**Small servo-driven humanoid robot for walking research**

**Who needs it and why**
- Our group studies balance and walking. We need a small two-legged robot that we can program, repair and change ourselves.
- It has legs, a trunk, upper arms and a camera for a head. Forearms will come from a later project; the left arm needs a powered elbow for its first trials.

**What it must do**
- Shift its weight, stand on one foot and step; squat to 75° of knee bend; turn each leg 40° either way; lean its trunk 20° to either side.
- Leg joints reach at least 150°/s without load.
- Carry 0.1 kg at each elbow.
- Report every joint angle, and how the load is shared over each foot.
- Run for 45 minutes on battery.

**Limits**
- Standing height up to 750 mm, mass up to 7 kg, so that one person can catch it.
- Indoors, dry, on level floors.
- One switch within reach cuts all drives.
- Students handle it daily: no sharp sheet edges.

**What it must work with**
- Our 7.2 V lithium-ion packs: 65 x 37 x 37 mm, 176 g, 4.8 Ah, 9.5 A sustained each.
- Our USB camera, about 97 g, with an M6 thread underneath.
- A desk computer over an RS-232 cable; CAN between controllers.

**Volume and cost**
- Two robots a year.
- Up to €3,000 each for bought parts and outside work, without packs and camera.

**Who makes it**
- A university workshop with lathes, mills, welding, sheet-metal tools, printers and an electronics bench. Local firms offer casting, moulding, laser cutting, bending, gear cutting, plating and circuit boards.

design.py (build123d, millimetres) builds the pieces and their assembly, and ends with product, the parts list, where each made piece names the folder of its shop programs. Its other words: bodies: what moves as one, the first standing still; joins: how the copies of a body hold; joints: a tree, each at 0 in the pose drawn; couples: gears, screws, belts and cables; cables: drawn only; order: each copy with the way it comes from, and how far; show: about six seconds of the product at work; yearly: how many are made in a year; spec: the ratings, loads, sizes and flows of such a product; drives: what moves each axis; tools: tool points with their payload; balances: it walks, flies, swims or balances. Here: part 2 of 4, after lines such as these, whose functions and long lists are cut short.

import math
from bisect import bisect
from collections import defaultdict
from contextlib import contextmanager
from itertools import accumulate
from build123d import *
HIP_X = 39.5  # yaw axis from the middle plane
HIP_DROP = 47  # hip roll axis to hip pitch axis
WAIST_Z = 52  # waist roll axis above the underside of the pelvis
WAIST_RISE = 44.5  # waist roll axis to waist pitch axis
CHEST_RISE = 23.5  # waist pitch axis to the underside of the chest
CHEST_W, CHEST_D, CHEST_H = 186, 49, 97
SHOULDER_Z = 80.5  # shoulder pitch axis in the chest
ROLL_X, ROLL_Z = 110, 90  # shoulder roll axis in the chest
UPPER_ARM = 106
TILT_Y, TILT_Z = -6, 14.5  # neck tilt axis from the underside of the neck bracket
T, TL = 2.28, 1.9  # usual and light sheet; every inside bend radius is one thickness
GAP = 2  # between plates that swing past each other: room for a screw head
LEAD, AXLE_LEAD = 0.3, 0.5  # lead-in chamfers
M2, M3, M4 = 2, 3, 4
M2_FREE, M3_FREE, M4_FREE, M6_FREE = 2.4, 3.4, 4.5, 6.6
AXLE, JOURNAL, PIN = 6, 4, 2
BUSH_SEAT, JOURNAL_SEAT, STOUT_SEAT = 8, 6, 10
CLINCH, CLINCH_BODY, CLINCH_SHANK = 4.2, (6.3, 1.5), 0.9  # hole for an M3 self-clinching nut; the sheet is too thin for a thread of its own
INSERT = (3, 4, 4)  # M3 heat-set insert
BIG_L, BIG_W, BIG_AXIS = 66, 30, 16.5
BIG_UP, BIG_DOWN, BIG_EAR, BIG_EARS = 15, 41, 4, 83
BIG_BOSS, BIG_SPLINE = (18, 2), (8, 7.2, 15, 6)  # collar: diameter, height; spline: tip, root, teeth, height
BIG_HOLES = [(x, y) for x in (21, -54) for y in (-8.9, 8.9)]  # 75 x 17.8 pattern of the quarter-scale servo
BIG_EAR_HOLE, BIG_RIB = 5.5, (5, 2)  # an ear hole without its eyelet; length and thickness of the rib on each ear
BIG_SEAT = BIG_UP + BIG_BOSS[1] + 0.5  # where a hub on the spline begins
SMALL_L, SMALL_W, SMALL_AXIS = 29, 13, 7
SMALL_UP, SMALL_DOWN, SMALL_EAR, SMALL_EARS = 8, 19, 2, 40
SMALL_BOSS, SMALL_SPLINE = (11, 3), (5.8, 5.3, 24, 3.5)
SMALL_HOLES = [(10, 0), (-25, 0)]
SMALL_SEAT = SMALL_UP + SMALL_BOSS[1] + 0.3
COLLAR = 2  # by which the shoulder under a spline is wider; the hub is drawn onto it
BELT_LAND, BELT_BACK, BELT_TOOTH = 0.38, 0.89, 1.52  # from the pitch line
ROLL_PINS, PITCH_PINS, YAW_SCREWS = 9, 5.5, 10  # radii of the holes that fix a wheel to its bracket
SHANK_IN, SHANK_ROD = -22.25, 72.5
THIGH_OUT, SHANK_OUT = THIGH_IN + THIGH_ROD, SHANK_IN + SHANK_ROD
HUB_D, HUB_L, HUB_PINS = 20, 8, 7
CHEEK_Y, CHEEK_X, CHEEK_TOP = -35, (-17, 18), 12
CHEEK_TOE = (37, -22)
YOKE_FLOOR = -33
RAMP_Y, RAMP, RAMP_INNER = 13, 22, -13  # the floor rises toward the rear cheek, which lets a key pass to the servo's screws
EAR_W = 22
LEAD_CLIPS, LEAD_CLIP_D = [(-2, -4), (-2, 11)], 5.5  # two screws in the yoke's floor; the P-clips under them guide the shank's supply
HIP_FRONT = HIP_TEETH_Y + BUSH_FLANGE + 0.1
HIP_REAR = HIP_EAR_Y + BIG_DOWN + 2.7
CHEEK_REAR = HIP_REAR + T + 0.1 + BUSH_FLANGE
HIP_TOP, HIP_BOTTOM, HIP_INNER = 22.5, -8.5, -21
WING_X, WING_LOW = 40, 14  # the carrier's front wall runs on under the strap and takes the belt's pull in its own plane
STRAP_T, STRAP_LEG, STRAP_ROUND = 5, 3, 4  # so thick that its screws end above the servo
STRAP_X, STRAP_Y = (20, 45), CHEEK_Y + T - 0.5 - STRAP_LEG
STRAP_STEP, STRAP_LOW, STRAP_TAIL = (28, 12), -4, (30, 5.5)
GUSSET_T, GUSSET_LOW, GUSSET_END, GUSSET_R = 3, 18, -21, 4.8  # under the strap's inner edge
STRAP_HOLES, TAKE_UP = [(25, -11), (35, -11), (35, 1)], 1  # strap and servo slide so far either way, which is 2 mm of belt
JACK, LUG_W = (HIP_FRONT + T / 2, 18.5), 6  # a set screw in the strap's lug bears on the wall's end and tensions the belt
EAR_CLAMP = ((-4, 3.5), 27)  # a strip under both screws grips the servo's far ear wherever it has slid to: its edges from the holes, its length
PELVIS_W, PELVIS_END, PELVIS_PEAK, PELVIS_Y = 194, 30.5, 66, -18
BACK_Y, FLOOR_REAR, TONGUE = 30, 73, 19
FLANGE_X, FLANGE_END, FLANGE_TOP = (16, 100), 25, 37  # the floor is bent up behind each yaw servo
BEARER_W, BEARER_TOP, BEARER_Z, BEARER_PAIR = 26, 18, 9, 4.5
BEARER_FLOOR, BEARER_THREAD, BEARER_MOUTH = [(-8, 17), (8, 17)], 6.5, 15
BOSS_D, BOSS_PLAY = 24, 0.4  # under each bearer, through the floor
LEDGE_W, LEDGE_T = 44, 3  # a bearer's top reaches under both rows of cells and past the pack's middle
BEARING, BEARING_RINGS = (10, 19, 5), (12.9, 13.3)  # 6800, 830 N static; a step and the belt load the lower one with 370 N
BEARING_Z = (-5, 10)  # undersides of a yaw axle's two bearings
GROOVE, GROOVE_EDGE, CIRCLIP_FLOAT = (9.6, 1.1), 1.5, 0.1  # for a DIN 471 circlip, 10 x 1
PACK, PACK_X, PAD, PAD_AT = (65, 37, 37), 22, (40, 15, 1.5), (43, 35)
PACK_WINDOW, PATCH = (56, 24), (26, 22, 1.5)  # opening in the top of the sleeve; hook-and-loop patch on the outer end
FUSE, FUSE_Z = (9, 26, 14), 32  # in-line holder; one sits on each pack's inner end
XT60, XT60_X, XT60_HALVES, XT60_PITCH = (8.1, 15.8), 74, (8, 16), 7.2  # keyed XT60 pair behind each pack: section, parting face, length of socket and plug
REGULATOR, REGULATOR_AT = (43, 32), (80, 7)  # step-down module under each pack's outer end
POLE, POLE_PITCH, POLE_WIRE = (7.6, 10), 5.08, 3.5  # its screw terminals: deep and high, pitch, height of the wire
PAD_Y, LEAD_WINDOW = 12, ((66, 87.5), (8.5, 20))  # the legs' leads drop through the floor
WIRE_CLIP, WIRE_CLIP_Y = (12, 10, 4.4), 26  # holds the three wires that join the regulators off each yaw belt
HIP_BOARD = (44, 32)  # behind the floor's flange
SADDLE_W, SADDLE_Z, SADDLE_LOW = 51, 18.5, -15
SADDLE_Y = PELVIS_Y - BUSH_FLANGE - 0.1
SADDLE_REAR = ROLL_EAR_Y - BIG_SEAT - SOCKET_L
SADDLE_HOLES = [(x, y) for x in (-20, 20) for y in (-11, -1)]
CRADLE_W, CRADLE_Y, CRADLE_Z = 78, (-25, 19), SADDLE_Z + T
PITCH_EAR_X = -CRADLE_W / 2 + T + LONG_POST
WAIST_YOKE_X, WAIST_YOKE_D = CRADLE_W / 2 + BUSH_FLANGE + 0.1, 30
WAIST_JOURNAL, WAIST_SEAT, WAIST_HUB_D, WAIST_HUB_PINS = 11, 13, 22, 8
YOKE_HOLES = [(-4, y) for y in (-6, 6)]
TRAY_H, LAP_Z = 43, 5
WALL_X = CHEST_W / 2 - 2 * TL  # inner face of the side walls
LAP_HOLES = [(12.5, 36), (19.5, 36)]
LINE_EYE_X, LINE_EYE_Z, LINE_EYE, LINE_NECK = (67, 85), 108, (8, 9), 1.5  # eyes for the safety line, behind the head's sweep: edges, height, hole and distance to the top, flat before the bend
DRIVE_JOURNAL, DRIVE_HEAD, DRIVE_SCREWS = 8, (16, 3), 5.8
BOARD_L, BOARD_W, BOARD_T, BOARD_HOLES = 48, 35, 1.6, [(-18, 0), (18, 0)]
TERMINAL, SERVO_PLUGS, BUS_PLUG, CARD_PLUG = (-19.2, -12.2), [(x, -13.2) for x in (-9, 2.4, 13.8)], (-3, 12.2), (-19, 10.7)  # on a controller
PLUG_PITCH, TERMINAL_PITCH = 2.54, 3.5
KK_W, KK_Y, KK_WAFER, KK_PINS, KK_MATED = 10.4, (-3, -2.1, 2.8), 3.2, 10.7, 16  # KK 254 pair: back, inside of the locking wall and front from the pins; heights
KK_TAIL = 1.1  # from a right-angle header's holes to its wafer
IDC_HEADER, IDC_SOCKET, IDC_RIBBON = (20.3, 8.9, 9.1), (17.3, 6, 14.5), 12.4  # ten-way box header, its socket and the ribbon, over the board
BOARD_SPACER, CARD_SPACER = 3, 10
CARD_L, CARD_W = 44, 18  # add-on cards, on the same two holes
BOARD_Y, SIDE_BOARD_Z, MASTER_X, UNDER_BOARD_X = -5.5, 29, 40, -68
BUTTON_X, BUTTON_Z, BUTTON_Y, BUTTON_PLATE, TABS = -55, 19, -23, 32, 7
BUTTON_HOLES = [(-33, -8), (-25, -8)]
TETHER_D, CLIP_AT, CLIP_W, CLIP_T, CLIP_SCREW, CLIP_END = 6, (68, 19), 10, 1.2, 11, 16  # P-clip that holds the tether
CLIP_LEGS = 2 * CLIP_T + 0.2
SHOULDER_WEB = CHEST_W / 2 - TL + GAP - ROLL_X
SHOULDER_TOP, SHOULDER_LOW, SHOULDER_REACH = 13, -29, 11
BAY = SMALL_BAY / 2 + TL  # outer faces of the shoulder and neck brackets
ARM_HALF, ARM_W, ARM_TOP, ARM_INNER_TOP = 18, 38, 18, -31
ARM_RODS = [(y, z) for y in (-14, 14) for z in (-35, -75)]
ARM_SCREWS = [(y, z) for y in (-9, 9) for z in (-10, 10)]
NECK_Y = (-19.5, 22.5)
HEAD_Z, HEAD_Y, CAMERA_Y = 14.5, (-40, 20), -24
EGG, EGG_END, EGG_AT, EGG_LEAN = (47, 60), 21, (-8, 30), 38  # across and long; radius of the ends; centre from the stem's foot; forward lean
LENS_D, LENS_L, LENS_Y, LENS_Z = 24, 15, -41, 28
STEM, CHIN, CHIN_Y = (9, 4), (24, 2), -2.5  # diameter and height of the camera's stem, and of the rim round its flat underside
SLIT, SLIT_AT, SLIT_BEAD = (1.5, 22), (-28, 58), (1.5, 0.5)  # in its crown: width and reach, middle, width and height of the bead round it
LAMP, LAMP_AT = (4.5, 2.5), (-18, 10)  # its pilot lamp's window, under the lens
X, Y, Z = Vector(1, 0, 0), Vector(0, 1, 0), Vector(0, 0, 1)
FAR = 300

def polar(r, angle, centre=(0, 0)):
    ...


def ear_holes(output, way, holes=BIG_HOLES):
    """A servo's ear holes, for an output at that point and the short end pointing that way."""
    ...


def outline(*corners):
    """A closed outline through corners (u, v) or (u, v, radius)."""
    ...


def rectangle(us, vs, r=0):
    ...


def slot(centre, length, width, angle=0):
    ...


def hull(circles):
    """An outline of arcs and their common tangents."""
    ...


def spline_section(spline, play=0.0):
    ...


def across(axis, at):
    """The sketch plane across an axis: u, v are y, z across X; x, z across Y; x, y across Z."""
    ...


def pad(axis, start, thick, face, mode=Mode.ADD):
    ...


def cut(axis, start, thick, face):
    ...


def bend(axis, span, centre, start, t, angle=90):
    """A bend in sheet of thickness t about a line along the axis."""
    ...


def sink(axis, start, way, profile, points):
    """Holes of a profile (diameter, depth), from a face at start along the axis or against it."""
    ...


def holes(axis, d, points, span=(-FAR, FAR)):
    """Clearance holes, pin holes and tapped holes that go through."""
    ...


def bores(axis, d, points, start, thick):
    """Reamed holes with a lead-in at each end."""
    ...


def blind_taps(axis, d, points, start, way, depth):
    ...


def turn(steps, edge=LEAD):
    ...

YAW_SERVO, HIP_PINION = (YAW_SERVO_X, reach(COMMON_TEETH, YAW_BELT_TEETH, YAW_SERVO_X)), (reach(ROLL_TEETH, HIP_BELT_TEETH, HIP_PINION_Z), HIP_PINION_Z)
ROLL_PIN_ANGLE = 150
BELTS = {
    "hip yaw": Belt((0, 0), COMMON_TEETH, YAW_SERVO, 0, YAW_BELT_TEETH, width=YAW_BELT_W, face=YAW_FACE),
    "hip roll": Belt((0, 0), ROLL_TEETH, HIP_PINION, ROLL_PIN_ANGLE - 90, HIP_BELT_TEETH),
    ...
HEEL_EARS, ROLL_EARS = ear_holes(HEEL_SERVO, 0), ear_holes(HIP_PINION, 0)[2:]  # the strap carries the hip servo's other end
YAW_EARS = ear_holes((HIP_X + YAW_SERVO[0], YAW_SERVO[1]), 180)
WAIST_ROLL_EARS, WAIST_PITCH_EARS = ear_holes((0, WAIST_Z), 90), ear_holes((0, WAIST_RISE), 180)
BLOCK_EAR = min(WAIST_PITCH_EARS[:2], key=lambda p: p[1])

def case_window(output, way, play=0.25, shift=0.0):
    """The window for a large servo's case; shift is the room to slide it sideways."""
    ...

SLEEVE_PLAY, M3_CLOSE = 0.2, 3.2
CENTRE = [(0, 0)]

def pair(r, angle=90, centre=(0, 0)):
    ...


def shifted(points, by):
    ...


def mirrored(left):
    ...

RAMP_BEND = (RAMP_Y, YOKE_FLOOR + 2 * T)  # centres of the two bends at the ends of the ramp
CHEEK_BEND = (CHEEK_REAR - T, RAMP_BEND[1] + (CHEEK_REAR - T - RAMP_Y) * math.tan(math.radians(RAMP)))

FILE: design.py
def hip_yoke(side):
    """Lower hip bracket: two cheeks for the roll axis, two ears for the pitch axle."""
    (inner, outer), (toe, toe_top), half = CHEEK_X, CHEEK_TOE, EAR_W / 2
    front, low = CHEEK_Y + 2 * T, YOKE_FLOOR + 2 * T
    ear_in, ear_out = SHANK_IN + T, SHANK_OUT - T
    ear = outline((half, YOKE_FLOOR - T), (-half, YOKE_FLOOR - T), (-half, -HIP_DROP - 8, 8), (half, -HIP_DROP - 8, 8))
    with BuildPart() as part:
        pad(Z, YOKE_FLOOR, T, outline((inner, front), (toe, front), (toe, -half, 2), (ear_out, -half), (ear_out, half), (outer, half, 1), (outer, RAMP_Y), (RAMP_INNER, RAMP_Y), (RAMP_INNER, half, 1), (ear_in, half), (ear_in, -half), (inner, -half, 1)))
        bend(X, (inner, toe), (front, low), 180, T)
        pad(Y, CHEEK_Y, T, outline((inner, low), (toe, low), (toe, toe_top, 1), (outer, toe_top, 1), (outer, CHEEK_TOP, 7), (inner, CHEEK_TOP, 7)))
        bend(X, (RAMP_INNER, outer), RAMP_BEND, 270, T, RAMP)
        pad(X, RAMP_INNER, outer - RAMP_INNER, outline(*[polar(r, RAMP - 90, c) for r, c in ((T, RAMP_BEND), (2 * T, RAMP_BEND), (2 * T, CHEEK_BEND), (T, CHEEK_BEND))]))
        bend(X, (RAMP_INNER, outer), CHEEK_BEND, RAMP - 90, T, 90 - RAMP)
        pad(Y, CHEEK_REAR, T, outline((RAMP_INNER, CHEEK_BEND[1]), (outer, CHEEK_BEND[1]), (outer, 9, 9), (RAMP_INNER, 9, 9)))
        for x, face, start in ((ear_in, SHANK_IN - T, 90), (ear_out, SHANK_OUT, 0)):
            bend(Y, (-half, half), (x, YOKE_FLOOR - T), start, T)
            pad(X, face, T, ear)
            bores(X, AXLE, [(0, -HIP_DROP)], face, T)
        for y in (CHEEK_Y, CHEEK_REAR):
            bores(Y, BUSH_SEAT, CENTRE, y, T)
        holes(Y, PIN, pair(ROLL_PINS, ROLL_PIN_ANGLE), (CHEEK_Y, CHEEK_Y + T))
        holes(X, PIN, pair(PITCH_PINS, 90, (0, -HIP_DROP)), (SHANK_OUT, SHANK_OUT + T))
        holes(Z, M3_FREE, LEAD_CLIPS)
    return part.part if side > 0 else mirrored(part.part)


def make_left_hip_yoke():
    return hip_yoke(1)


def make_right_hip_yoke():
    return hip_yoke(-1)


def hip_carrier():
    """Upper hip bracket: it turns on the yaw axle and holds the roll servo."""
    inner, front, rear, high, tab = HIP_INNER, HIP_FRONT + 2 * T, HIP_REAR - T, HIP_TOP - T, 10
    with BuildPart() as part:
        pad(Z, HIP_TOP, T, outline((inner, front), (WING_X, front), (WING_X, 10, 4), (tab, rear - 4, 2), (tab, rear), (-tab, rear), (-tab, rear - 4, 2), (inner, 18, 4)))
        bend(X, (inner, WING_X), (front, high), 90, T)
        pad(Y, HIP_FRONT, T, outline((inner, HIP_BOTTOM, 4), (CHEEK_X[1], HIP_BOTTOM, 8), (STRAP_STEP[0] - 1, WING_LOW, 6), (WING_X, WING_LOW, 1), (WING_X, high), (inner, high)))
        bend(X, (-tab, tab), (rear, high), 0, T)
        pad(Y, HIP_REAR, T, symmetric((tab, HIP_BOTTOM, 8), (tab, high)))
        bores(Y, BUSH_SEAT, CENTRE, HIP_FRONT, T)
        holes(Y, CLINCH, CENTRE, (0, FAR))
        holes(Y, M3_FREE, ROLL_EARS)
        bores(Z, BEARING[0], CENTRE, HIP_TOP, T)
        holes(Z, M3_FREE, pair(YAW_SCREWS))
        holes(Z, CLINCH, STRAP_HOLES)
    return part.part


def make_left_hip_carrier():
    return hip_carrier()


def make_right_hip_carrier():
    return mirrored(hip_carrier())


STRAP_Z, STRAP_BACK = (HIP_TOP + T, HIP_TOP + T + STRAP_T), STRAP_Y + STRAP_LEG
LUG_X, LUG_Y, LUG_LOW = WING_X + TAKE_UP, (JACK[0] - LUG_W / 2, JACK[0] + LUG_W / 2), JACK[1] - LUG_W / 2


def strap_plan():
    inner, outer = STRAP_X
    return outline((inner, STRAP_Y), (outer, STRAP_Y), (outer, STRAP_TAIL[1], 2), (*STRAP_TAIL, 3), (inner, -5, 3))


def strap_leg():
    inner, outer = STRAP_X
    return outline((inner, STRAP_Z[1]), (inner, STRAP_STEP[1], 1), (*STRAP_STEP, 3), (STRAP_STEP[0], STRAP_LOW, 3), (outer, STRAP_LOW, 6), (outer, STRAP_Z[1]))


def strap_slot(at):
    return slot(at, M3_FREE + 2 * TAKE_UP, M3_FREE)


def hip_strap():
    """Outer bearing of the roll pinion: it slides on the carrier's wing, and three screws clamp it."""
    (inner, outer), under, rib = STRAP_X, STRAP_Z[0], STRAP_X[0] + GUSSET_T
    with BuildPart() as part:
        pad(Z, under, GUSSET_LOW - under, outline((inner, STRAP_Y), (outer, STRAP_Y), (outer, STRAP_BACK), (rib, STRAP_BACK, GUSSET_R), (rib, GUSSET_END), (inner, GUSSET_END)))
        cut(X, inner, outer - inner, outline((STRAP_BACK, GUSSET_LOW), (GUSSET_END, GUSSET_LOW), (GUSSET_END, under)))
        pad(Z, under, STRAP_T, strap_plan())
        pad(Y, STRAP_Y, STRAP_LEG, strap_leg())
        fillet(part.edges().filter_by(Axis.X).group_by(Axis.Z)[-1].sort_by(Axis.Y)[0], STRAP_ROUND)
        pad(Z, under, LUG_LOW - under, rectangle((LUG_X, outer), LUG_Y))
        holes(X, M3, [JACK], (LUG_X, outer))
        bores(Y, JOURNAL_SEAT, [HIP_PINION], STRAP_Y, STRAP_LEG)
        for at in STRAP_HOLES:
            cut(Z, under, STRAP_T, strap_slot(at))
    return part.part


def make_left_hip_strap():
    return hip_strap()


def make_right_hip_strap():
    return mirrored(hip_strap())


def make_ear_clamp():
    edges, length = EAR_CLAMP
    with BuildPart() as part:
        pad(Z, 0, TL, rectangle(edges, (-length / 2, length / 2), 2))
        holes(Z, M3_FREE, [(0, y) for _, y in BIG_HOLES[2:]])
    return part.part


# ================================================================ pelvis
def both(points):
    return [(side * u, v) for side in (1, -1) for u, v in points]


def symmetric(*corners):
    """An outline from its corners on the +u side, given upward."""
    return outline(*corners, *[(-c[0], *c[1:]) for c in corners[::-1] if c[0]])


BEARER_HOLES = [(HIP_X - BEARER_PAIR, BEARER_Z), (HIP_X + BEARER_PAIR, BEARER_Z)]
HIP_BOARD_HOLES, REGULATOR_HOLES = shifted(BOARD_HOLES, HIP_BOARD), pair(BOARD_HOLES[1][0], 90, REGULATOR_AT)


def make_pelvis_front():
    with BuildPart() as part:
        pad(Y, 0, T, symmetric((PELVIS_W / 2, 0, 1), (PELVIS_W / 2, PELVIS_END, 1), (0, PELVIS_PEAK, 40)))
        bores(Y, BUSH_SEAT, [(0, WAIST_Z)], 0, T)
        holes(Y, M3_FREE, both(BEARER_HOLES))
    return part.part


def make_pelvis_back():
    wing, post = HIP_X + BEARER_W / 2, 21
    with BuildPart() as part:
        pad(Y, 0, T, symmetric((TONGUE, -6.5, 2), (TONGUE, T), (wing, T, 1), (wing, BEARER_TOP, 2), (post, 30, 4), (post, WAIST_Z + 18, 3), (13, WAIST_Z + 25.5, 2)))
        cut(Y, 0, T, case_window((0, WAIST_Z), 90))
        cut(Y, 0, T, slot((0, WAIST_Z + BIG_AXIS - BIG_L / 2), BIG_L + 2 * BIG_RIB[0] + 1.5, BIG_RIB[1] + 1.5, 90))  # for the ribs on the servo's ears
        holes(Y, M3_FREE, both(BEARER_HOLES) + WAIST_ROLL_EARS)
    return part.part


def make_pelvis_floor():
    front, half, (inner, outer) = PELVIS_Y + T, PELVIS_W / 2, FLANGE_X
    flange = [(inner, 2 * T), (outer, 2 * T), (outer, FLANGE_END - 7, 1), (outer - 7, FLANGE_END, 1), (HIP_BOARD_HOLES[1][0] + 6, FLANGE_TOP, 4), (inner, FLANGE_TOP, 4)]
    with BuildPart() as part:
        pad(Z, 0, T, symmetric((half, front, 1), (half, BACK_Y - 6, 3), (outer, BACK_Y + 3, 3), (outer, FLOOR_REAR), (inner, FLOOR_REAR), (inner, BACK_Y + T + 0.4), (TONGUE + 0.4, BACK_Y + T + 0.4), (TONGUE + 0.4, BACK_Y - 7, 1)))
        for side in (1, -1):
            bend(X, sorted((side * inner, side * outer)), (FLOOR_REAR, 2 * T), 270, T)
            pad(Y, FLOOR_REAR + T, T, outline(*[(side * u, *rest) for u, *rest in flange]))
            cut(Z, 0, T, case_window((side * (HIP_X + YAW_SERVO[0]), YAW_SERVO[1]), 90 + side * 90, shift=0.75))
            cut(Z, 0, T, rectangle([side * x for x in LEAD_WINDOW[0]], LEAD_WINDOW[1], 3))
        for at in both(YAW_EARS):
            cut(Z, 0, T, slot(at, M3_FREE + 2, M3_FREE, 90))  # the servos slide back to tension the belts
        holes(Z, BOSS_D + BOSS_PLAY, both([(HIP_X, 0)]))
        holes(Z, M3_FREE, both(shifted(BEARER_FLOOR, (HIP_X, 0))))
        holes(Z, CLINCH, both(REGULATOR_HOLES))
        holes(Y, CLINCH, both(HIP_BOARD_HOLES))
    return part.part


BEARER_Y = (PELVIS_Y + T, BACK_Y)
BEARING_SEAT = BEARING[1] - 0.01  # M7
BEARER_SEATS = [(BEARING_Z[0], 1, BEARING[2]), (BEARER_TOP, -1, BEARER_TOP - BEARING_Z[1])]  # mouth, way in, depth


def make_bearer():
    with BuildPart() as part:
        pad(Z, T, BEARER_TOP - T, rectangle((-BEARER_W / 2, BEARER_W / 2), BEARER_Y))
        pad(Z, BEARER_TOP, -LEDGE_T, rectangle((-LEDGE_W / 2, LEDGE_W / 2), BEARER_Y))
        with Locations((0, 0, BEARING_Z[0])):
            Cylinder(BOSS_D / 2, T - BEARING_Z[0], align=(Align.CENTER, Align.CENTER, Align.MIN))
        holes(Z, BEARER_MOUTH, CENTRE)
        for mouth, way, depth in BEARER_SEATS:  # seats of two 6800 bearings
            sink(Z, mouth, way, [(BEARING_SEAT + 2 * LEAD, 0), (BEARING_SEAT, LEAD), (BEARING_SEAT, depth)], CENTRE)
        blind_taps(Z, M3, BEARER_FLOOR, T, 1, BEARER_THREAD)
        for y, way in zip(BEARER_Y, (1, -1)):
            blind_taps(Y, M3, shifted(BEARER_HOLES, (-HIP_X, 0)), y, way, BEARER_THREAD)
    return part.part


# ================================================================ waist
def make_saddle():
    half, tab, front, rear, high = SADDLE_W / 2, 12, SADDLE_Y + T, SADDLE_REAR - 2 * T, SADDLE_Z - T
    with BuildPart() as part:
        pad(Z, SADDLE_Z, T, symmetric((half, front), (half, rear - 1.5, 2), (tab, rear - 1.5), (tab, rear)))
        bend(X, (-half, half), (front, high), 90, T)
        pad(Y, SADDLE_Y - T, T, symmetric((half, SADDLE_LOW, 1), (half, high)))
        bend(X, (-tab, tab), (rear, high), 0, T)
        pad(Y, SADDLE_REAR - T, T, symmetric((tab, -8, 8), (tab, high)))
        for y in (SADDLE_Y - T, SADDLE_REAR - T):
            bores(Y, AXLE, CENTRE, y, T)
        holes(Y, PIN, pair(HUB_PINS, 0), (SADDLE_Y - T, SADDLE_Y))
        holes(Z, M3_FREE, SADDLE_HOLES)
    return part.part


def make_cradle():
    (front, rear), half, low = CRADLE_Y, CRADLE_W / 2, CRADLE_Z + 2 * T
    top, tail = WAIST_RISE + 13, WAIST_PITCH_EARS[2][0] + 4.5
    with BuildPart() as part:
        pad(Z, CRADLE_Z, T, rectangle((2 * T - half, half - 2 * T), CRADLE_Y))
        bend(Y, CRADLE_Y, (half - 2 * T, low), 270, T)
        bend(Y, CRADLE_Y, (2 * T - half, low), 180, T)
        pad(X, half - T, T, outline((front, low), (rear, low), (rear, top, 19), (front, top, 17)))
        pad(X, -half, T, outline((front, low), (rear, low), (rear, WAIST_RISE - 13, 2), (tail, WAIST_RISE - 13, 4), (tail, top, 4), (front, top, 17)))  # tail for the servo's posts
        bores(X, WAIST_SEAT, [(0, WAIST_RISE)], half - T, T)
        holes(X, M3_FREE, [BLOCK_EAR], (0, half))
        holes(X, CLINCH, [(0, WAIST_RISE)], (-half, 0))
        holes(X, M3_FREE, WAIST_PITCH_EARS[2:], (-half, 0))
        holes(Z, M3_FREE, SADDLE_HOLES)
    return part.part


BLOCK_X, BLOCK_W, BLOCK_THREAD = (PITCH_EAR_X + BIG_EAR, CRADLE_W / 2 - T), 8, 9
REST_X, REST_Y, REST_H = (-33, -9), (-22, 4), 6.35


def block_outline():
    floor, top = CRADLE_Z + T, BLOCK_EAR[1] + 5
    return outline((BLOCK_X[0], floor), (BLOCK_X[1] - 2.5, floor), (BLOCK_X[1], floor + 2.5), (BLOCK_X[1], top, 1), (BLOCK_X[0], top, 1))


def make_ear_block():
    with BuildPart() as part:
        pad(Y, -BLOCK_W / 2, BLOCK_W, block_outline())
        for x, way in zip(BLOCK_X, (1, -1)):
            blind_taps(X, M3, [(0, BLOCK_EAR[1])], x, way, BLOCK_THREAD)
    return part.part


def make_servo_rest():
    with BuildPart() as part:
        pad(Z, 0, REST_H, rectangle(REST_X, REST_Y, 1))
        holes(Z, INSERT[1], SADDLE_HOLES[:2])
    return part.part


def make_waist_yoke():
    """Under the chest, from the waist pitch axis."""
    half, deep, high = WAIST_YOKE_X - T, WAIST_YOKE_D / 2, CHEST_RISE - 2 * T
    with BuildPart() as part:
        pad(Z, CHEST_RISE - T, T, rectangle((-half, half), (-deep, deep)))
        bend(Y, (-deep, deep), (half, high), 0, T)
        bend(Y, (-deep, deep), (-half, high), 90, T)
        for x in (WAIST_YOKE_X, -WAIST_YOKE_X - T):
            pad(X, x, T, symmetric((deep, -13, 13), (deep, high)))
        bores(X, WAIST_JOURNAL, CENTRE, WAIST_YOKE_X, T)
        holes(X, PIN, pair(WAIST_HUB_PINS, 0), (0, FAR))
        bores(X, BUSH_SEAT, CENTRE, -WAIST_YOKE_X - T, T)
        holes(Z, M3_FREE, YOKE_HOLES + BUTTON_HOLES + MASTER_HOLES[:1])
    return part.part


# ================================================================ chest
SIDE_BOARD_HOLES = [(BOARD_Y, SIDE_BOARD_Z + u) for u, _ in BOARD_HOLES]
MASTER_HOLES, UNDER_HOLES = (shifted(BOARD_HOLES, (x, BOARD_Y)) for x in (MASTER_X, UNDER_BOARD_X))
CLIP_HOLE = shifted([CLIP_AT], (CLIP_SCREW, 0))
SHOULDER_EARS = ear_holes((0, SHOULDER_Z), 90, SMALL_HOLES)
PAN_EARS = ear_holes((0, 0), 180, SMALL_HOLES)
CHEST_Y = (-CHEST_D / 2, CHEST_D / 2)


def make_chest_tray():
    half = CHEST_W / 2
    with BuildPart() as part:
        pad(Z, 0, TL, rectangle((2 * TL - half, half - 2 * TL), CHEST_Y))
        bend(Y, CHEST_Y, (half - 2 * TL, 2 * TL), 270, TL)
        bend(Y, CHEST_Y, (2 * TL - half, 2 * TL), 180, TL)
        for x in (-half, half - TL):
            pad(X, x, TL, symmetric((CHEST_D / 2, 2 * TL), (CHEST_D / 2, TRAY_H, 1)))
        holes(X, M3_FREE, LAP_HOLES)
        holes(X, CLINCH, SIDE_BOARD_HOLES[:1])
        holes(Z, M3_FREE, YOKE_HOLES + BUTTON_HOLES + MASTER_HOLES + UNDER_HOLES[1:])
        holes(Z, CLINCH, UNDER_HOLES[:1])
        holes(Z, M4_FREE, CLIP_HOLE)
    return part.part


def make_chest_arch():
    high = CHEST_H - 2 * TL
    with BuildPart() as part:
        pad(Z, CHEST_H - TL, TL, rectangle((TL - WALL_X, WALL_X - TL), CHEST_Y))
        bend(Y, CHEST_Y, (WALL_X - TL, high), 0, TL)
        bend(Y, CHEST_Y, (TL - WALL_X, high), 90, TL)
        for x in (-WALL_X - TL, WALL_X):
            pad(X, x, TL, symmetric((CHEST_D / 2, LAP_Z, 1), (CHEST_D / 2, high)))
            bores(X, DRIVE_JOURNAL, [(0, SHOULDER_Z)], x, TL)
        holes(X, M2_FREE, SHOULDER_EARS)
        holes(X, CLINCH, LAP_HOLES + SIDE_BOARD_HOLES[1:])
        holes(X, M3_FREE, SIDE_BOARD_HOLES[:1])
        bores(Z, DRIVE_JOURNAL, CENTRE, CHEST_H - TL, TL)
        holes(Z, M2_FREE, PAN_EARS)
        for side in (1, -1):
            cut(Z, CHEST_H - TL, TL, slot((side * 66, 12), 22, 9))  # way for the leads of arms and neck
            span, rear, top = sorted(side * x for x in LINE_EYE_X), CHEST_Y[1] + LINE_NECK, LINE_EYE_Z + LINE_EYE[1]
            pad(Z, CHEST_H - TL, TL, rectangle(span, (CHEST_Y[1], rear)))
            bend(X, span, (rear, CHEST_H + TL), 270, TL)
            pad(Y, rear + TL, TL, outline((span[0], CHEST_H + TL), (span[1], CHEST_H + TL), (span[1], top, 8), (span[0], top, 8)))
            holes(Y, LINE_EYE[0], [(sum(span) / 2, LINE_EYE_Z)])
    return part.part


def make_button_angle():
    half, low = BUTTON_PLATE / 2, 3 * TL
    left, right, tail = BUTTON_X - half, BUTTON_X + half, BUTTON_HOLES[1][0] + 5
    with BuildPart() as part:
        pad(Y, BUTTON_Y, TL, outline((left, low), (right, low), (right, BUTTON_Z + half, 5), (left, BUTTON_Z + half, 5)))
        bend(X, (left, right), (BUTTON_Y + 2 * TL, low), 180, TL)
        pad(Z, TL, TL, outline((left, BUTTON_Y + 2 * TL), (right, BUTTON_Y + 2 * TL), (right, -14), (tail, -14, 2), (tail, 2, 2), (left, 2, 2)))
        holes(Y, 19.5, [(BUTTON_X, BUTTON_Z)])  # 19 mm panel hole
        holes(Z, M3_FREE, BUTTON_HOLES)
        holes(Z, CLINCH, UNDER_HOLES[1:])
    return part.part


def bare_board(length, width):
    with BuildPart() as part:
        pad(Z, 0, BOARD_T, rectangle((-length / 2, length / 2), (-width / 2, width / 2)))
        holes(Z, 3.2, BOARD_HOLES)
    return part.part


def make_controller_board():
    return bare_board(BOARD_L, BOARD_W)


def make_shank_board():
    return bare_board(BOARD_L, BOARD_W)


def make_serial_card():
    return bare_board(CARD_L, CARD_W)


def make_gauge_card():
    return bare_board(CARD_L, CARD_W)


# ================================================================ arms: each piece but the shoulder bracket serves both sides
ROLL_SERVO_EARS = ear_holes((0, 0), 90, SMALL_HOLES)
ELBOW_EARS = ear_holes((0, -UPPER_ARM), -90, SMALL_HOLES)


def shoulder_bracket():
    web, span = SHOULDER_WEB + 2 * TL, (SHOULDER_LOW, SHOULDER_TOP)
    cheek = outline((web, SHOULDER_LOW), (SHOULDER_REACH, SHOULDER_LOW, 9), (SHOULDER_REACH, SHOULDER_TOP, SHOULDER_REACH), (web, SHOULDER_TOP))
    with BuildPart() as part:
        pad(X, SHOULDER_WEB, TL, rectangle((2 * TL - BAY, BAY - 2 * TL), span))
        bend(Z, span, (web, BAY - 2 * TL), 90, TL)
        bend(Z, span, (web, 2 * TL - BAY), 180, TL)
        for y in (-BAY, BAY - TL):
            pad(Y, y, TL, cheek)
        cut(X, SHOULDER_WEB, TL, slot((-5, SHOULDER_TOP), 12, 7, 90))  # way for the servo's lead
        bores(X, DRIVE_JOURNAL, [(0, SHOULDER_Z - ROLL_Z)], SHOULDER_WEB, TL)
        holes(X, M2, pair(DRIVE_SCREWS, 0, (0, SHOULDER_Z - ROLL_Z)))
        holes(Y, CLINCH, CENTRE, (-BAY, 0))
        bores(Y, DRIVE_JOURNAL, CENTRE, BAY - TL, TL)
        holes(Y, M2_FREE, ROLL_SERVO_EARS, (0, BAY))
    return part.part


def make_left_shoulder_bracket():
    return shoulder_bracket()


def make_right_shoulder_bracket():
    return mirrored(shoulder_bracket())


def make_arm_yoke():
    """The right arm takes it upside down."""
    web, inside, span = ARM_HALF - 3 * TL, BAY + GAP, (-ARM_TOP, ARM_TOP)
    with BuildPart() as part:
        pad(X, ARM_HALF - 2 * TL, TL, rectangle((TL - inside, inside - TL), span))
        bend(Z, span, (web, inside - TL), 0, TL)
        bend(Z, span, (web, TL - inside), 270, TL)
        for y in (-inside - TL, inside):
            pad(Y, y, TL, outline((web, -ARM_TOP), (web, ARM_TOP), (-12, ARM_TOP, 12), (-12, -ARM_TOP, 12)))
        bores(Y, AXLE, CENTRE, -inside - TL, TL)
        bores(Y, DRIVE_JOURNAL, CENTRE, inside, TL)
        holes(Y, M2, pair(DRIVE_SCREWS), (0, FAR))
        holes(X, CLINCH, ARM_SCREWS)
    return part.part


def arm_plate(top, corner):
    pad(X, -TL / 2, TL, symmetric((ARM_W / 2, -UPPER_ARM - ARM_W / 2, ARM_W / 2), (ARM_W / 2, top, corner)))
    holes(X, DRIVE_JOURNAL, [(0, -UPPER_ARM)])
    holes(X, M3_FREE, ARM_RODS)


def make_outer_arm_plate():
    with BuildPart() as part:
        arm_plate(ARM_TOP, 1)
        holes(X, M3_FREE, ARM_SCREWS)
        holes(X, M2_FREE, ELBOW_EARS)
    return part.part


def make_inner_arm_plate():
    with BuildPart() as part:
        arm_plate(ARM_INNER_TOP, 4)
        holes(X, M2_FREE, pair(9, 45, (0, -UPPER_ARM)) + pair(9, 135, (0, -UPPER_ARM)))  # for the forearm's pivot
    return part.part


# ================================================================ neck and head
TILT_EARS = ear_holes((TILT_Y, TILT_Z), 180, SMALL_HOLES)


def make_neck_bracket():
    (front, rear), half = NECK_Y, BAY - 2 * TL
    cheek = outline((front, 2 * TL), (rear, 2 * TL), (rear, TILT_Z + 3.5, 3), (TILT_Y, TILT_Z + 8, 10), (front, TILT_Z + 5, 4))
    with BuildPart() as part:
        pad(Z, 0, TL, rectangle((-half, half), NECK_Y))
        bend(Y, NECK_Y, (half, 2 * TL), 270, TL)
        bend(Y, NECK_Y, (-half, 2 * TL), 180, TL)
        for x in (-BAY, BAY - TL):
            pad(X, x, TL, cheek)
        bores(Z, DRIVE_JOURNAL, CENTRE, 0, TL)
        holes(Z, M2, pair(DRIVE_SCREWS, 0))
        bores(X, DRIVE_JOURNAL, [(TILT_Y, TILT_Z)], BAY - TL, TL)
        holes(X, M2_FREE, TILT_EARS, (0, BAY))
        holes(X, CLINCH, [(TILT_Y, TILT_Z)], (-BAY, 0))
    return part.part


def make_head_plate():
    """From the tilt axis."""
    (front, rear), inside, high, cheeks = HEAD_Y, BAY + GAP, HEAD_Z - TL, (-12, HEAD_Y[1])
    with BuildPart() as part:
        pad(Z, HEAD_Z, TL, symmetric((inside - TL, front, 1), (inside - TL, rear)))
        bend(Y, cheeks, (inside - TL, high), 0, TL)
        bend(Y, cheeks, (TL - inside, high), 90, TL)
        for x in (-inside - TL, inside):
            pad(X, x, TL, outline((cheeks[0], high), (cheeks[0], -10, 9), (5, -10, 9), (rear, 5, 3), (rear, high)))
        bores(X, DRIVE_JOURNAL, CENTRE, inside, TL)
        holes(X, M2, pair(DRIVE_SCREWS, 0), (0, FAR))
        bores(X, AXLE, CENTRE, -inside - TL, TL)
        holes(Z, M6_FREE, [(0, CAMERA_Y)])
    return part.part


# ================================================================ bought units
def servo_case(length, width, axis, up, down, ear, ears, boss, spline, ear_points, hole, rib=None):
    ends, sides, tip = (axis - length, axis), (-width / 2, width / 2), (ears - length) / 2
    with BuildPart() as part:
        pad(Z, -down, up + down, rectangle(ends, sides, 1.5))
        for z in (up / 2, -0.75 * down):  # seams between lid, middle and floor
            cut(Z, z, 0.3, rectangle((ends[0] - 1, ends[1] + 1), (-width, width)) - rectangle((ends[0] + 0.3, ends[1] - 0.3), (sides[0] + 0.3, sides[1] - 0.3), 1.2))
        pad(Z, 0, ear, rectangle((ends[0] - tip, ends[1] + tip), sides, 2.4))
        holes(Z, hole, ear_points)
        for end, way in zip(ends, (-1, 1)) if rib else ():
            pad(Y, -rib[1] / 2, rib[1], outline((end, ear), (end + way * rib[0], ear), (end, up / 2)))
        pad(Z, up, boss[1], hull([(0, 0, boss[0] / 2), (-0.6 * boss[0], 0, 0.3 * boss[0])]))
        sink(Z, up + boss[1], -1, [(spline[0] + COLLAR + 0.1, 0), (spline[0] + COLLAR + 0.1, 2)], CENTRE)
        screws = [(x, y) for x in [ends[0] + 0.12 * width, ends[1] - 0.12 * width] + [sum(ends) / 2] * (width == BIG_W) for y in (-0.38 * width, 0.38 * width)]
        sink(Z, -down, 1, [(0.16 * width, 0), (0.16 * width, 0.05 * width)], screws)
        with Locations(*[(x, y, 0.03 * width - down) for x, y in screws]):  # heads of the case screws, with their crosses
            Cylinder(0.06 * width, 0.04 * width)
            for size in ((0.08, 0.02), (0.02, 0.08)) * (width == BIG_W):
                Box(size[0] * width, size[1] * width, 0.02 * width, align=(Align.CENTER, Align.CENTER, Align.MAX), mode=Mode.SUBTRACT)
    return part.part


def servo_output(top, seat, spline, thread):
    with BuildPart() as part:
        with Locations((0, 0, top - 2)):
            Cylinder((spline[0] + COLLAR) / 2, seat - top + 2, align=(Align.CENTER, Align.CENTER, Align.MIN))
        pad(Z, top, spline[3], outline(*spline_section(spline)))
        holes(Z, thread, CENTRE, (top - 1.5, FAR))
    return part.part

def make_large_servo_case(hole=M3_FREE):
    # Each ear hole holds an M3 eyelet, drawn as one with the case; the hip roll servos have none and slide under their screws
    return servo_case(BIG_L, BIG_W, BIG_AXIS, BIG_UP, BIG_DOWN, BIG_EAR, BIG_EARS, BIG_BOSS, BIG_SPLINE, BIG_HOLES, hole, BIG_RIB)


def make_large_servo_output():
    return servo_output(BIG_UP + BIG_BOSS[1], BIG_SEAT, BIG_SPLINE, M4)


def make_small_servo_case():
    return servo_case(SMALL_L, SMALL_W, SMALL_AXIS, SMALL_UP, SMALL_DOWN, SMALL_EAR, SMALL_EARS, SMALL_BOSS, SMALL_SPLINE, SMALL_HOLES, M2_FREE)


def make_small_servo_output():
    return servo_output(SMALL_UP + SMALL_BOSS[1], SMALL_SEAT, SMALL_SPLINE, M2)


def make_belt(joint):
    belt, tooth = BELTS[joint], [(0.35, BELT_TOOTH), (0.78, 1), (0.88, BELT_LAND)]
    tooth = [(-s, depth) for s, depth in tooth[::-1]] + tooth  # the round tooth as five flats
    with BuildPart() as part:
        pad(Y, -belt.width / 2, belt.width, hull([(u, v, r + BELT_BACK) for u, v, r in belt.circles]))
        cut(Y, -belt.width / 2, belt.width, outline(*[belt.point(belt.first + k * belt.step + s, -depth) for k in range(belt.teeth) for s, depth in tooth]))
    return part.part


SLEEVE_R, SLEEVE_T, SLEEVE_END = 9.5, 0.4, 3
CELLS = [(y * (PACK[1] / 2 - SLEEVE_R), z * (PACK[2] / 2 - SLEEVE_R)) for y, z in ((1, -1), (1, 1), (-1, 1), (-1, -1))]


def make_pack_cells():
    """Four 18650 cells, without their ends"""
    with BuildPart() as part:
        with Locations(*[(0, *at) for at in CELLS]):
            Cylinder(SLEEVE_R - SLEEVE_T, PACK[0] - 2 * SLEEVE_END, rotation=(0, 90, 0))
    return part.part


def make_battery_pack():
    """The shrink sleeve, open over the upper cells."""
    (length, deep, high), cells = PACK, make_pack_cells()
    with BuildPart() as part:
        pad(X, -length / 2, length, hull([(*at, SLEEVE_R) for at in CELLS]))
        fillet(part.edges().group_by(Axis.X)[0] + part.edges().group_by(Axis.X)[-1], SLEEVE_END)
        holes(X, 24, [*pair(high / 2 + 10.5), (deep / 2 + 10.5, 0)])  # the sleeve sinks in between the cells
        cut(Z, high / 2, -SLEEVE_R, slot((0, 0), *PACK_WINDOW))
        add(cells, mode=Mode.SUBTRACT)
    return part.part


def tape(size):
    with BuildPart() as part:
        pad(Y, 0, size[2], rectangle((-size[0] / 2, size[0] / 2), (-size[1] / 2, size[1] / 2)))
    return part.part


def make_pack_pad():
    return tape(PAD)


def make_pack_patch():
    return tape(PATCH)


def xt60_half(length):
    """From the parting face along x; the cut corner is its key, and the shrouded contacts aren't drawn"""
    thick, high = XT60[0] / 2, XT60[1] / 2
    with BuildPart() as part:
        pad(X, 0, length, outline((-thick, -high), (thick - 2.5, -high), (thick, 2.5 - high), (thick, high), (-thick, high)))
        sink(X, length, -math.copysign(1, length), [(4, 0), (4, 2)], pair(XT60_PITCH / 2))  # solder cups
    return part.part


def make_pack_socket():
    return xt60_half(-XT60_HALVES[0])


def make_pack_plug():
    return xt60_half(XT60_HALVES[1])


def make_regulator():
    """Its board with two chokes, switches and capacitors"""
    length, width = REGULATOR
    with BuildPart() as part:
        pad(Z, 0, BOARD_T, rectangle((-length / 2, length / 2), (-width / 2, width / 2), 1))
        holes(Z, M3_CLOSE, BOARD_HOLES)
        for side in (1, -1):
            pad(Z, BOARD_T, 8, rectangle((side * 0.5, side * 13.5), (1.5, 14.5), 1))
        pad(Z, BOARD_T, 1, rectangle((-7, 7), (-7, 0)))
        with Locations(*[(x, y, BOARD_T + 3.5) for x, y in both([(17.5, 10), (11, -3.5)])]):
            Cylinder(3.15, 7)
    return part.part


POLES = [(k - 1.5) * POLE_PITCH for k in range(4)]  # its own pack's plus and minus, then the other side's minus and plus


def make_regulator_terminals():
    """The mouths lie on y = 0 and look to -y."""
    deep, high = POLE
    with BuildPart() as part:
        pad(X, -2 * POLE_PITCH, 4 * POLE_PITCH, outline((0, 0), (deep, 0), (deep, high), (1.2, high), (0, high - 3)))
        sink(Z, high, -1, [(3.6, 0), (3.6, 2)], [(x, deep / 2) for x in POLES])  # clamp screws
        for x in POLES:
            cut(Y, 0, 3, rectangle((x - 1.8, x + 1.8), (POLE_WIRE - 2.2, POLE_WIRE + 2.2)))
    return part.part


def kk_connector(bent, mated):
    """A four-way KK 254 header with its pins along z; header and crimp housing are drawn as one"""
    (back, wall, front), across_pins = KK_Y, (-KK_W / 2, KK_W / 2)
    pins = [((k - 1.5) * PLUG_PITCH - 0.32, (k - 1.5) * PLUG_PITCH + 0.32) for k in range(4)]
    with BuildPart() as part:
        pad(Z, 0, KK_WAFER, rectangle(across_pins, (back, front)))
        pad(Z, 0, KK_PINS, rectangle(across_pins, (back, wall)))  # locking wall, the plug's key
        if mated:
            pad(Z, KK_WAFER, KK_MATED - KK_WAFER, rectangle(across_pins, (wall, front - 0.3)))
        for left, right in pins:
            if mated:
                cut(Z, KK_MATED, -2, rectangle((left - 0.7, right + 0.7), (-1.2, 1.2)))
            else:
                pad(Z, 0, KK_PINS, rectangle((left, right), (-0.32, 0.32)))
        if bent:  # the tails turn down into the board
            pad(Z, 0, -KK_TAIL - 0.32, rectangle((pins[0][0], pins[-1][1]), (back, 0.32)))
    return part.part


def make_servo_plug():
    return kk_connector(True, True)


def make_spare_header():
    return kk_connector(True, False)


def make_shank_plug():
    return kk_connector(False, True)


def make_bus_plug():
    """Box header and ribbon socket, drawn as one"""
    with BuildPart() as part:
        for size in (IDC_HEADER, IDC_SOCKET):
            Box(*size, align=(Align.CENTER, Align.CENTER, Align.MIN))
        with Locations((0, 0, IDC_RIBBON)):
            Box(13, IDC_SOCKET[1], 1.4, mode=Mode.SUBTRACT)  # where the ribbon is pressed in
    return part.part


def make_fuse_holder():
    with BuildPart() as part:
        pad(X, -FUSE[0] / 2, FUSE[0], rectangle((-FUSE[1] / 2, FUSE[1] / 2), (-FUSE[2] / 2, FUSE[2] / 2), 2))
    return part.part


def make_wire_clip():
    """Self-adhesive, with 1 mm walls; the wires slide in from the front."""
    length, width, high = WIRE_CLIP
    with BuildPart() as part:
        pad(X, -length / 2, length, rectangle((-width / 2, width / 2), (-high, 0), 0.5))
        cut(X, -length / 2, length, outline((-width / 2, -1), (width / 2 - 1, -1), (width / 2 - 1, 1 - high), (1 - width / 2, 1 - high), (1 - width / 2, 2 - high), (-width / 2, 1 - high)))
    return part.part


def make_clip(d, hole):
    """A P-clip: the cable runs along y; both legs point to +x."""
    r = d / 2 + CLIP_T
    with BuildPart() as part:
        with Locations((0, 0, r)):
            Cylinder(r, CLIP_W, rotation=(90, 0, 0))
        pad(Z, 0, CLIP_LEGS, outline((0, -CLIP_W / 2), (CLIP_END, -CLIP_W / 2, 4), (CLIP_END, CLIP_W / 2, 4), (0, CLIP_W / 2)))
        cut(Y, -CLIP_W / 2, CLIP_W, rectangle((0, CLIP_END), (CLIP_T, CLIP_LEGS - CLIP_T)))
        holes(Y, d, [(0, r)])
        holes(Z, hole, [(CLIP_SCREW, 0)])
    return part.part


def make_strain_gauge():
    with BuildPart() as part:
        pad(Z, 0, 0.2, rectangle((-4, 4), (-4, 4)))
    return part.part


def make_button_barrel():
    """The bezel seats on z = 0."""
    with BuildPart() as part:
        with Locations((0, 0, 2)):
            Cylinder(13, 4)
        chamfer(part.edges().sort_by(Axis.Z)[-1], 1)
        with Locations((0, 0, -14)):
            Cylinder(9.5, 28)
        with Locations((0, 0, -31)), GridLocations(TABS, TABS, 2, 2):
            Box(4.8, 0.8, 6)  # 4.8 mm tabs: two poles, in above and out below
        sink(Z, 4, -1, [(22.2, 0), (22.2, 3)], CENTRE)
    return part.part


def make_button_cap():
    with BuildPart() as part:
        with Locations((0, 0, 6)):
            Cylinder(11, 10)
        fillet(part.edges().sort_by(Axis.Z)[-1], 2)
    return part.part


def make_nut(d, flats, high):
    with BuildPart() as part:
        with BuildSketch():
            RegularPolygon(flats / 2, 6, major_radius=False)
            Circle(d / 2, mode=Mode.SUBTRACT)
        extrude(amount=high)
    return part.part


def make_clinch_nut():
    with BuildPart() as part:
        sections = [(CLINCH / 2, -CLINCH_SHANK), (CLINCH / 2, 0), (CLINCH_BODY[0] / 2, 0), (CLINCH_BODY[0] / 2, CLINCH_BODY[1])]
        revolve(Plane.XZ.location * outline((M3 / 2, -CLINCH_SHANK), *sections, (M3 / 2, CLINCH_BODY[1])), Axis.Z)
    return part.part


def make_insert():
    with BuildPart() as part:
        revolve(Plane.XZ.location * rectangle((INSERT[0] / 2, INSERT[1] / 2), (-INSERT[2], 0)), Axis.Z)
    return part.part


EGG_PLANE = Plane((0, *EGG_AT), x_dir=X, z_dir=(0, *polar(1, 90 + EGG_LEAN)))
LENS_AXIS = [(0, LENS_Z)]


def egg(skin=0.0):
    """An oval of two end arcs and a flank arc, turned about its long axis."""
    r, end, centre = EGG[0] / 2 - skin, EGG_END - skin, EGG[1] / 2 - EGG_END
    x, z = polar(end, 2 * math.degrees(math.atan((r - end) / centre)), (0, centre))
    with BuildSketch(Plane.XZ, mode=Mode.PRIVATE) as section:
        with BuildLine():
            RadiusArc((0, centre + end), (x, z), end)
            ThreePointArc((x, z), (r, 0), (x, -z))
            RadiusArc((x, -z), (0, -centre - end), end)
            Line((0, -centre - end), (0, centre + end))
        make_face()
    return EGG_PLANE.location * Rot(0, 0, 90) * Solid.revolve(section.sketch.face(), 360, Axis.Z)


def make_camera_shell():
    with BuildPart() as part:
        add(egg())
        with Locations(EGG_PLANE.location):
            Box(FAR, 0.8, FAR, mode=Mode.SUBTRACT)  # seam between the two halves
        with BuildPart():
            add(egg(-SLIT_BEAD[1]))
            with Locations((0, *SLIT_AT)):
                Box(*[size + 2 * SLIT_BEAD[0] for size in (*SLIT, SLIT[1])], mode=Mode.INTERSECT)
        with Locations((0, *SLIT_AT)):
            Box(*SLIT, SLIT[1], mode=Mode.SUBTRACT)  # microphone slit
        add(egg(0.8))
        split(bisect_by=across(Z, STEM[1] + CHIN[1] / 2))
        rim = outline((0, 0), (CHIN[0] / 2, 0, 0.8), (CHIN[0] / 2, CHIN[1], 0.8), (0, CHIN[1]))
        revolve(Pos(0, CHIN_Y, STEM[1]) * Plane.XZ.location * rim, Axis((0, CHIN_Y, 0), Z))
        revolve(Plane.XZ.location * outline((0, 0), (STEM[0] / 2, 0), (STEM[0] / 2, STEM[1], 2.5), (STEM[0] - 1, STEM[1]), (0, STEM[1] + 1)), Axis.Z)
        cut(Y, LAMP_AT[0], -LENS_L, slot((0, LAMP_AT[1]), *LAMP))
        sink(Y, LENS_Y, 1, [(LENS_D, 0), (LENS_D, LENS_L)], LENS_AXIS)
        holes(Z, 6, CENTRE, (0, 8))
    return part.part


def make_focus_ring():
    with BuildPart() as part:
        turn([(LENS_D, LENS_L)], 0.5)
        sink(Z, LENS_L, -1, [(LENS_D - 3, 0), (12, 5), (12, LENS_L)], CENTRE)
        with Locations((0, 0, 9)), PolarLocations(LENS_D / 2 + 0.2, 24):
            Box(1, 1, 7, mode=Mode.SUBTRACT)  # grip
    return part.part


def make_lens():
    with BuildPart() as part:
        turn([(12, 8)], 1)
    return part.part


def make_screw(name):
    """ISO 7380 button head, ISO 4762 cap or ISO 7045 pan head."""
    standard, size = name.split(" M")
    d, length = (float(n) for n in size.split("x"))
    head, high, key = {"ISO7380": {3: (5.7, 1.65, 2), 4: (7.6, 2.2, 2.5), 6: (10.5, 3.3, 4)}, "ISO4762": {2: (3.8, 2, 1.5), 3: (5.5, 3, 2.5), 4: (7, 4, 3)}, "ISO7045": {2: (4, 1.6, 0)}}[standard][d]
    crown = [(head / 2, 0.9 * high), (0.45 * head, high)] if standard == "ISO4762" else [(head / 2, 0.15 * high), (0.44 * head, 0.45 * high), (0.23 * head, high)]
    with BuildPart() as part:
        revolve(Plane.XZ.location * outline((0, -length), (0.39 * d, -length), (d / 2, 0.12 * d - length), (d / 2, 0), (head / 2, 0), *crown, (0, high)), Axis.Z)
        if key:
            cut(Z, high, -0.6 * high, outline(*[polar(key / math.sqrt(3), 60 * k) for k in range(6)]))
        else:
            with Locations((0, 0, high)):
                Box(2, 0.5, high, mode=Mode.SUBTRACT)
                Box(0.5, 2, high, mode=Mode.SUBTRACT)
    return part.part


def make_set_screw(length):
    with BuildPart() as part:
        revolve(Plane.XZ.location * outline((0, -length), (1.15, -length), (M3 / 2, 0.36 - length), (M3 / 2, 0), (0, 0)), Axis.Z)
        cut(Z, 0, -min(1.56, 0.39 * length), outline(*[polar(1.5 / math.sqrt(3), 60 * k) for k in range(6)]))
    return part.part


def make_spring_pin(d, length):
    with BuildPart() as part:
        with Locations((0, 0, -length / 2)):
            Cylinder(d / 2, length)
            chamfer(part.edges().filter_by(GeomType.CIRCLE), 0.1 * d)
            Cylinder(0.3 * d, length, mode=Mode.SUBTRACT)
        with Locations((0, -d / 2, -length / 2)):
            Box(0.12 * d, d, length, mode=Mode.SUBTRACT)
    return part.part


def make_circlip():
    """DIN 471, 10 x 1, as it sits in its groove."""
    inner, back, lug, wide, gap, eye = GROOVE[0] / 2, 1.8, 3.3, 3, 2.4, 1.5
    with BuildPart() as part:
        with BuildSketch():
            with Locations((0, 0.2 * back)):
                Circle(inner + 0.8 * back)
            with Locations((0, -0.6 * inner)):
                Rectangle(gap + 2 * wide, inner + lug, align=(Align.CENTER, Align.MAX))
            Circle(inner + lug, mode=Mode.INTERSECT)
            Circle(inner, mode=Mode.SUBTRACT)
            Rectangle(gap, inner + 2 * lug, align=(Align.CENTER, Align.MAX), mode=Mode.SUBTRACT)
            with Locations(*both([((gap + wide) / 2, -6)])):
                Circle(eye / 2, mode=Mode.SUBTRACT)  # for the pliers
        extrude(amount=GROOVE[1] - CIRCLIP_FLOAT)
    return part.part


def make_ring(bore, outside, length):
    """Spacers, washers and the rings of a ball bearing."""
    with BuildPart() as part:
        with BuildSketch():
            Circle(outside / 2)
            Circle(bore / 2, mode=Mode.SUBTRACT)
        extrude(amount=length)
    return part.part


# ================================================================ placing: every copy joins a link and a step of the assembly
PLACES, BODIES, BOARDS, SERVOS, FUSES = defaultdict(list), defaultdict(list), {}, {}, {}
JOINS, JOINTS, COUPLES, DRIVES, ORDER, CABLES = [], [], [], [], [], []
BENCH = [ORDER]  # the order, and over it the groups that are being built aside
BIG_SERVO, SMALL_SERVO = (1.47, 2.42, 430), (0.2, 0.35, 400)  # working and stall torque in N m, degrees a second
BELT_YIELD = 0.95  # of a belt stage with its plain bushes
SIDES = {1: "left", -1: "right"}
BUS = [("Bus plug", (*BUS_PLUG, BOARD_T), Z, X)]  # connectors on a board: piece, place, its z and its x
EDGE_ROW, BACK_ROW = [((x, y - KK_TAIL, BOARD_T - KK_Y[0]), -Y, X) for x, y in SERVO_PLUGS], [((x, y, 0), -Z, -X) for x, y in SERVO_PLUGS]
SLAVE, MASTER, SHANK_SLAVE = ([(piece, *place) for place in row] + BUS for piece, row in (("Servo plug", EDGE_ROW), ("Spare header", EDGE_ROW), ("Shank plug", BACK_ROW)))
REGULATOR_TERMINALS = [("Regulator terminals", (0, -REGULATOR[1] / 2, BOARD_T), Z, X)]


def xyz(axis, at, point=(0, 0)):
    return across(axis, at).from_local_coords(point)


def numbers(vector):
    return [round(v, 4) for v in vector]


class Link:
    """A link and its frame. Places are given for the left side; side -1 mirrors them."""

    def __init__(self, name, frame, side=1):
        self.name, self.frame, self.side = name, frame, side
        BODIES.setdefault(name, [])

    def own(self, v):
        v = Vector(v)
        return Vector(self.side * v.X, v.Y, v.Z)

    def point(self, p):
        return (self.frame * Pos(self.own(p))).position

    def way(self, v):
        return self.point(v) - self.frame.position

    def put(self, piece, at=(0, 0, 0), z=None, x=None):
        """A copy at a point: square to the link, or with its own z and x turned."""
        PLACES[piece].append(self.frame * (Pos(self.own(at)) if z is None else Plane(self.own(at), self.own(x), self.own(z)).location))
        BODIES[self.name].append(f"{piece}-{len(PLACES[piece])}")
        return BODIES[self.name][-1]

    def step(self, copies, *moves):
        """Copies come in along these moves, which are given from their place outward."""
        ways = [self.way(move) for move in moves]
        words = {"path": [numbers(w) for w in ways]} if len(ways) > 1 else {"from": numbers(ways[0].normalized()), "travel": round(ways[0].length, 1)} if ways else {}
        BENCH[-1].append({"put": copies, **words})

    def fit(self, piece, at=(0, 0, 0), *moves, z=None, x=None):
        copy = self.put(piece, at, z, x)
        self.step([copy], *moves)
        return copy

    def row(self, piece, axis, start, way, points, come, x=None):
        """Round pieces that begin at start and point along the axis (way 1) or against it; they come from so far along it."""
        copies = [self.put(piece, xyz(axis, start, p), axis * way, x or xyz(axis, 0, (1, 0))) for p in points]
        self.step(copies, *[axis * come] * bool(come))
        return copies

    def screws(self, size, axis, face, way, points, kind="Screw"):
        return self.row(f"{kind} {size}", axis, face, way, points, way * (int(size.split("x")[1]) + 4))

    def bolts(self, size, axis, face, way, points, grip):
        """Screws on a face, and their nuts beyond what they clamp."""
        self.screws(size, axis, face, way, points)
        self.row(f"Nut {size[:2]}", axis, face - way * grip, -way, points, -way * 6)

    def clinch(self, sheet, axis, face, way, points):
        """Self-clinching nuts, pressed into the face that looks away from their screws."""
        JOINS.extend([nut, sheet, "press"] for nut in self.row("Clinch nut", axis, face, way, points, way * 6))

    def bushes(self, piece, axis, flange, way, points, *seats):
        for bush in self.row(piece, axis, flange, way, points, -way * 15):
            JOINS.extend([bush, seat, "press"] for seat in seats)

    def pin(self, length, head, way, *through, out=None, d=PIN):
        copy = self.fit(f"Spring pin {d}x{length}", head, *out or [way * (length + 2)], z=way, x=X if abs(way.X) < 0.5 else Y)
        JOINS.extend([copy, other, "press"] for other in through)

    @contextmanager
    def aside(self, name, *moves):
        """What is fitted inside this is built on the bench first, and comes in as one."""
        name = f"{self.name}: {name}"
        BENCH.append([])
        yield
        ORDER.append({"group": name, "steps": BENCH.pop()})
        self.step([f"@{name}"], *moves)

    def hinge(self, name, moves, at, axis, limits=None, posed=0):
        """Limits count from upright; posed is the angle at which the joint stands."""
        JOINTS.append({"name": name, "type": "hinge", "on": self.name, "moves": moves.name, "at": numbers(self.point(at)), "axis": numbers(self.way(axis) * self.side)})
        if limits:
            JOINTS[-1]["range"] = [limit - posed for limit in limits]

    def servo(self, size, joint, axis, ears, way, output, short_end, turns, phase=None, ratio=1):
        """A servo with its output on the link that it turns; phase is that link's direction of a spline tooth."""
        at, z, x = xyz(axis, ears, output), axis * way, xyz(axis, 0, polar(1, short_end))
        case, spline = self.put(f"{size} servo case", at, z, x), turns.put(f"{size} servo output", turns.seen(self.point(at)), z, phase or x)
        self.step([case, spline])
        SERVOS[joint] = Link(self.name, PLACES[f"{size} servo case"][-1])
        rated, peak, speed = SMALL_SERVO if size == "Small" else BIG_SERVO
        gain = ratio * (BELT_YIELD if ratio > 1 else 1)
        DRIVES.append({"joint": joint, "by": [case, spline], "rated": round(rated * gain, 2), "peak": round(peak * gain, 2), "speed": round(speed / ratio)})

    def seen(self, point):
        return self.own((self.frame.inverse() * Pos(point)).position)

    def board(self, axis, face, way, centre, x, screws=("M3x10", "M3x10"), piece="Controller board", carries=SLAVE):
        """A board on two nylon spacers, with the connectors that it carries; x runs from a controller's power terminal along its servo plugs."""
        points = pair(BOARD_HOLES[1][0], 0 if abs(x.dot(xyz(axis, 0, (1, 0)))) > 0.5 else 90, centre)
        self.row("Board spacer", axis, face, way, points, way * 6)
        with self.aside(f"{piece.lower()} {len(PLACES[piece]) + 1}", axis * way * 6):
            board = self.fit(piece, xyz(axis, face + way * BOARD_SPACER, centre), z=axis * way, x=x)
            top = Link(self.name, PLACES[piece][-1])
            for part, at, up, along in carries:
                JOINS.append([top.fit(part, at, Z * (6 if at[2] else -6), z=up, x=along), board, "solder"])
        for screw, point in zip(screws, points):
            self.screws(screw, axis, face + way * (BOARD_SPACER + BOARD_T), way, [point])
        return top
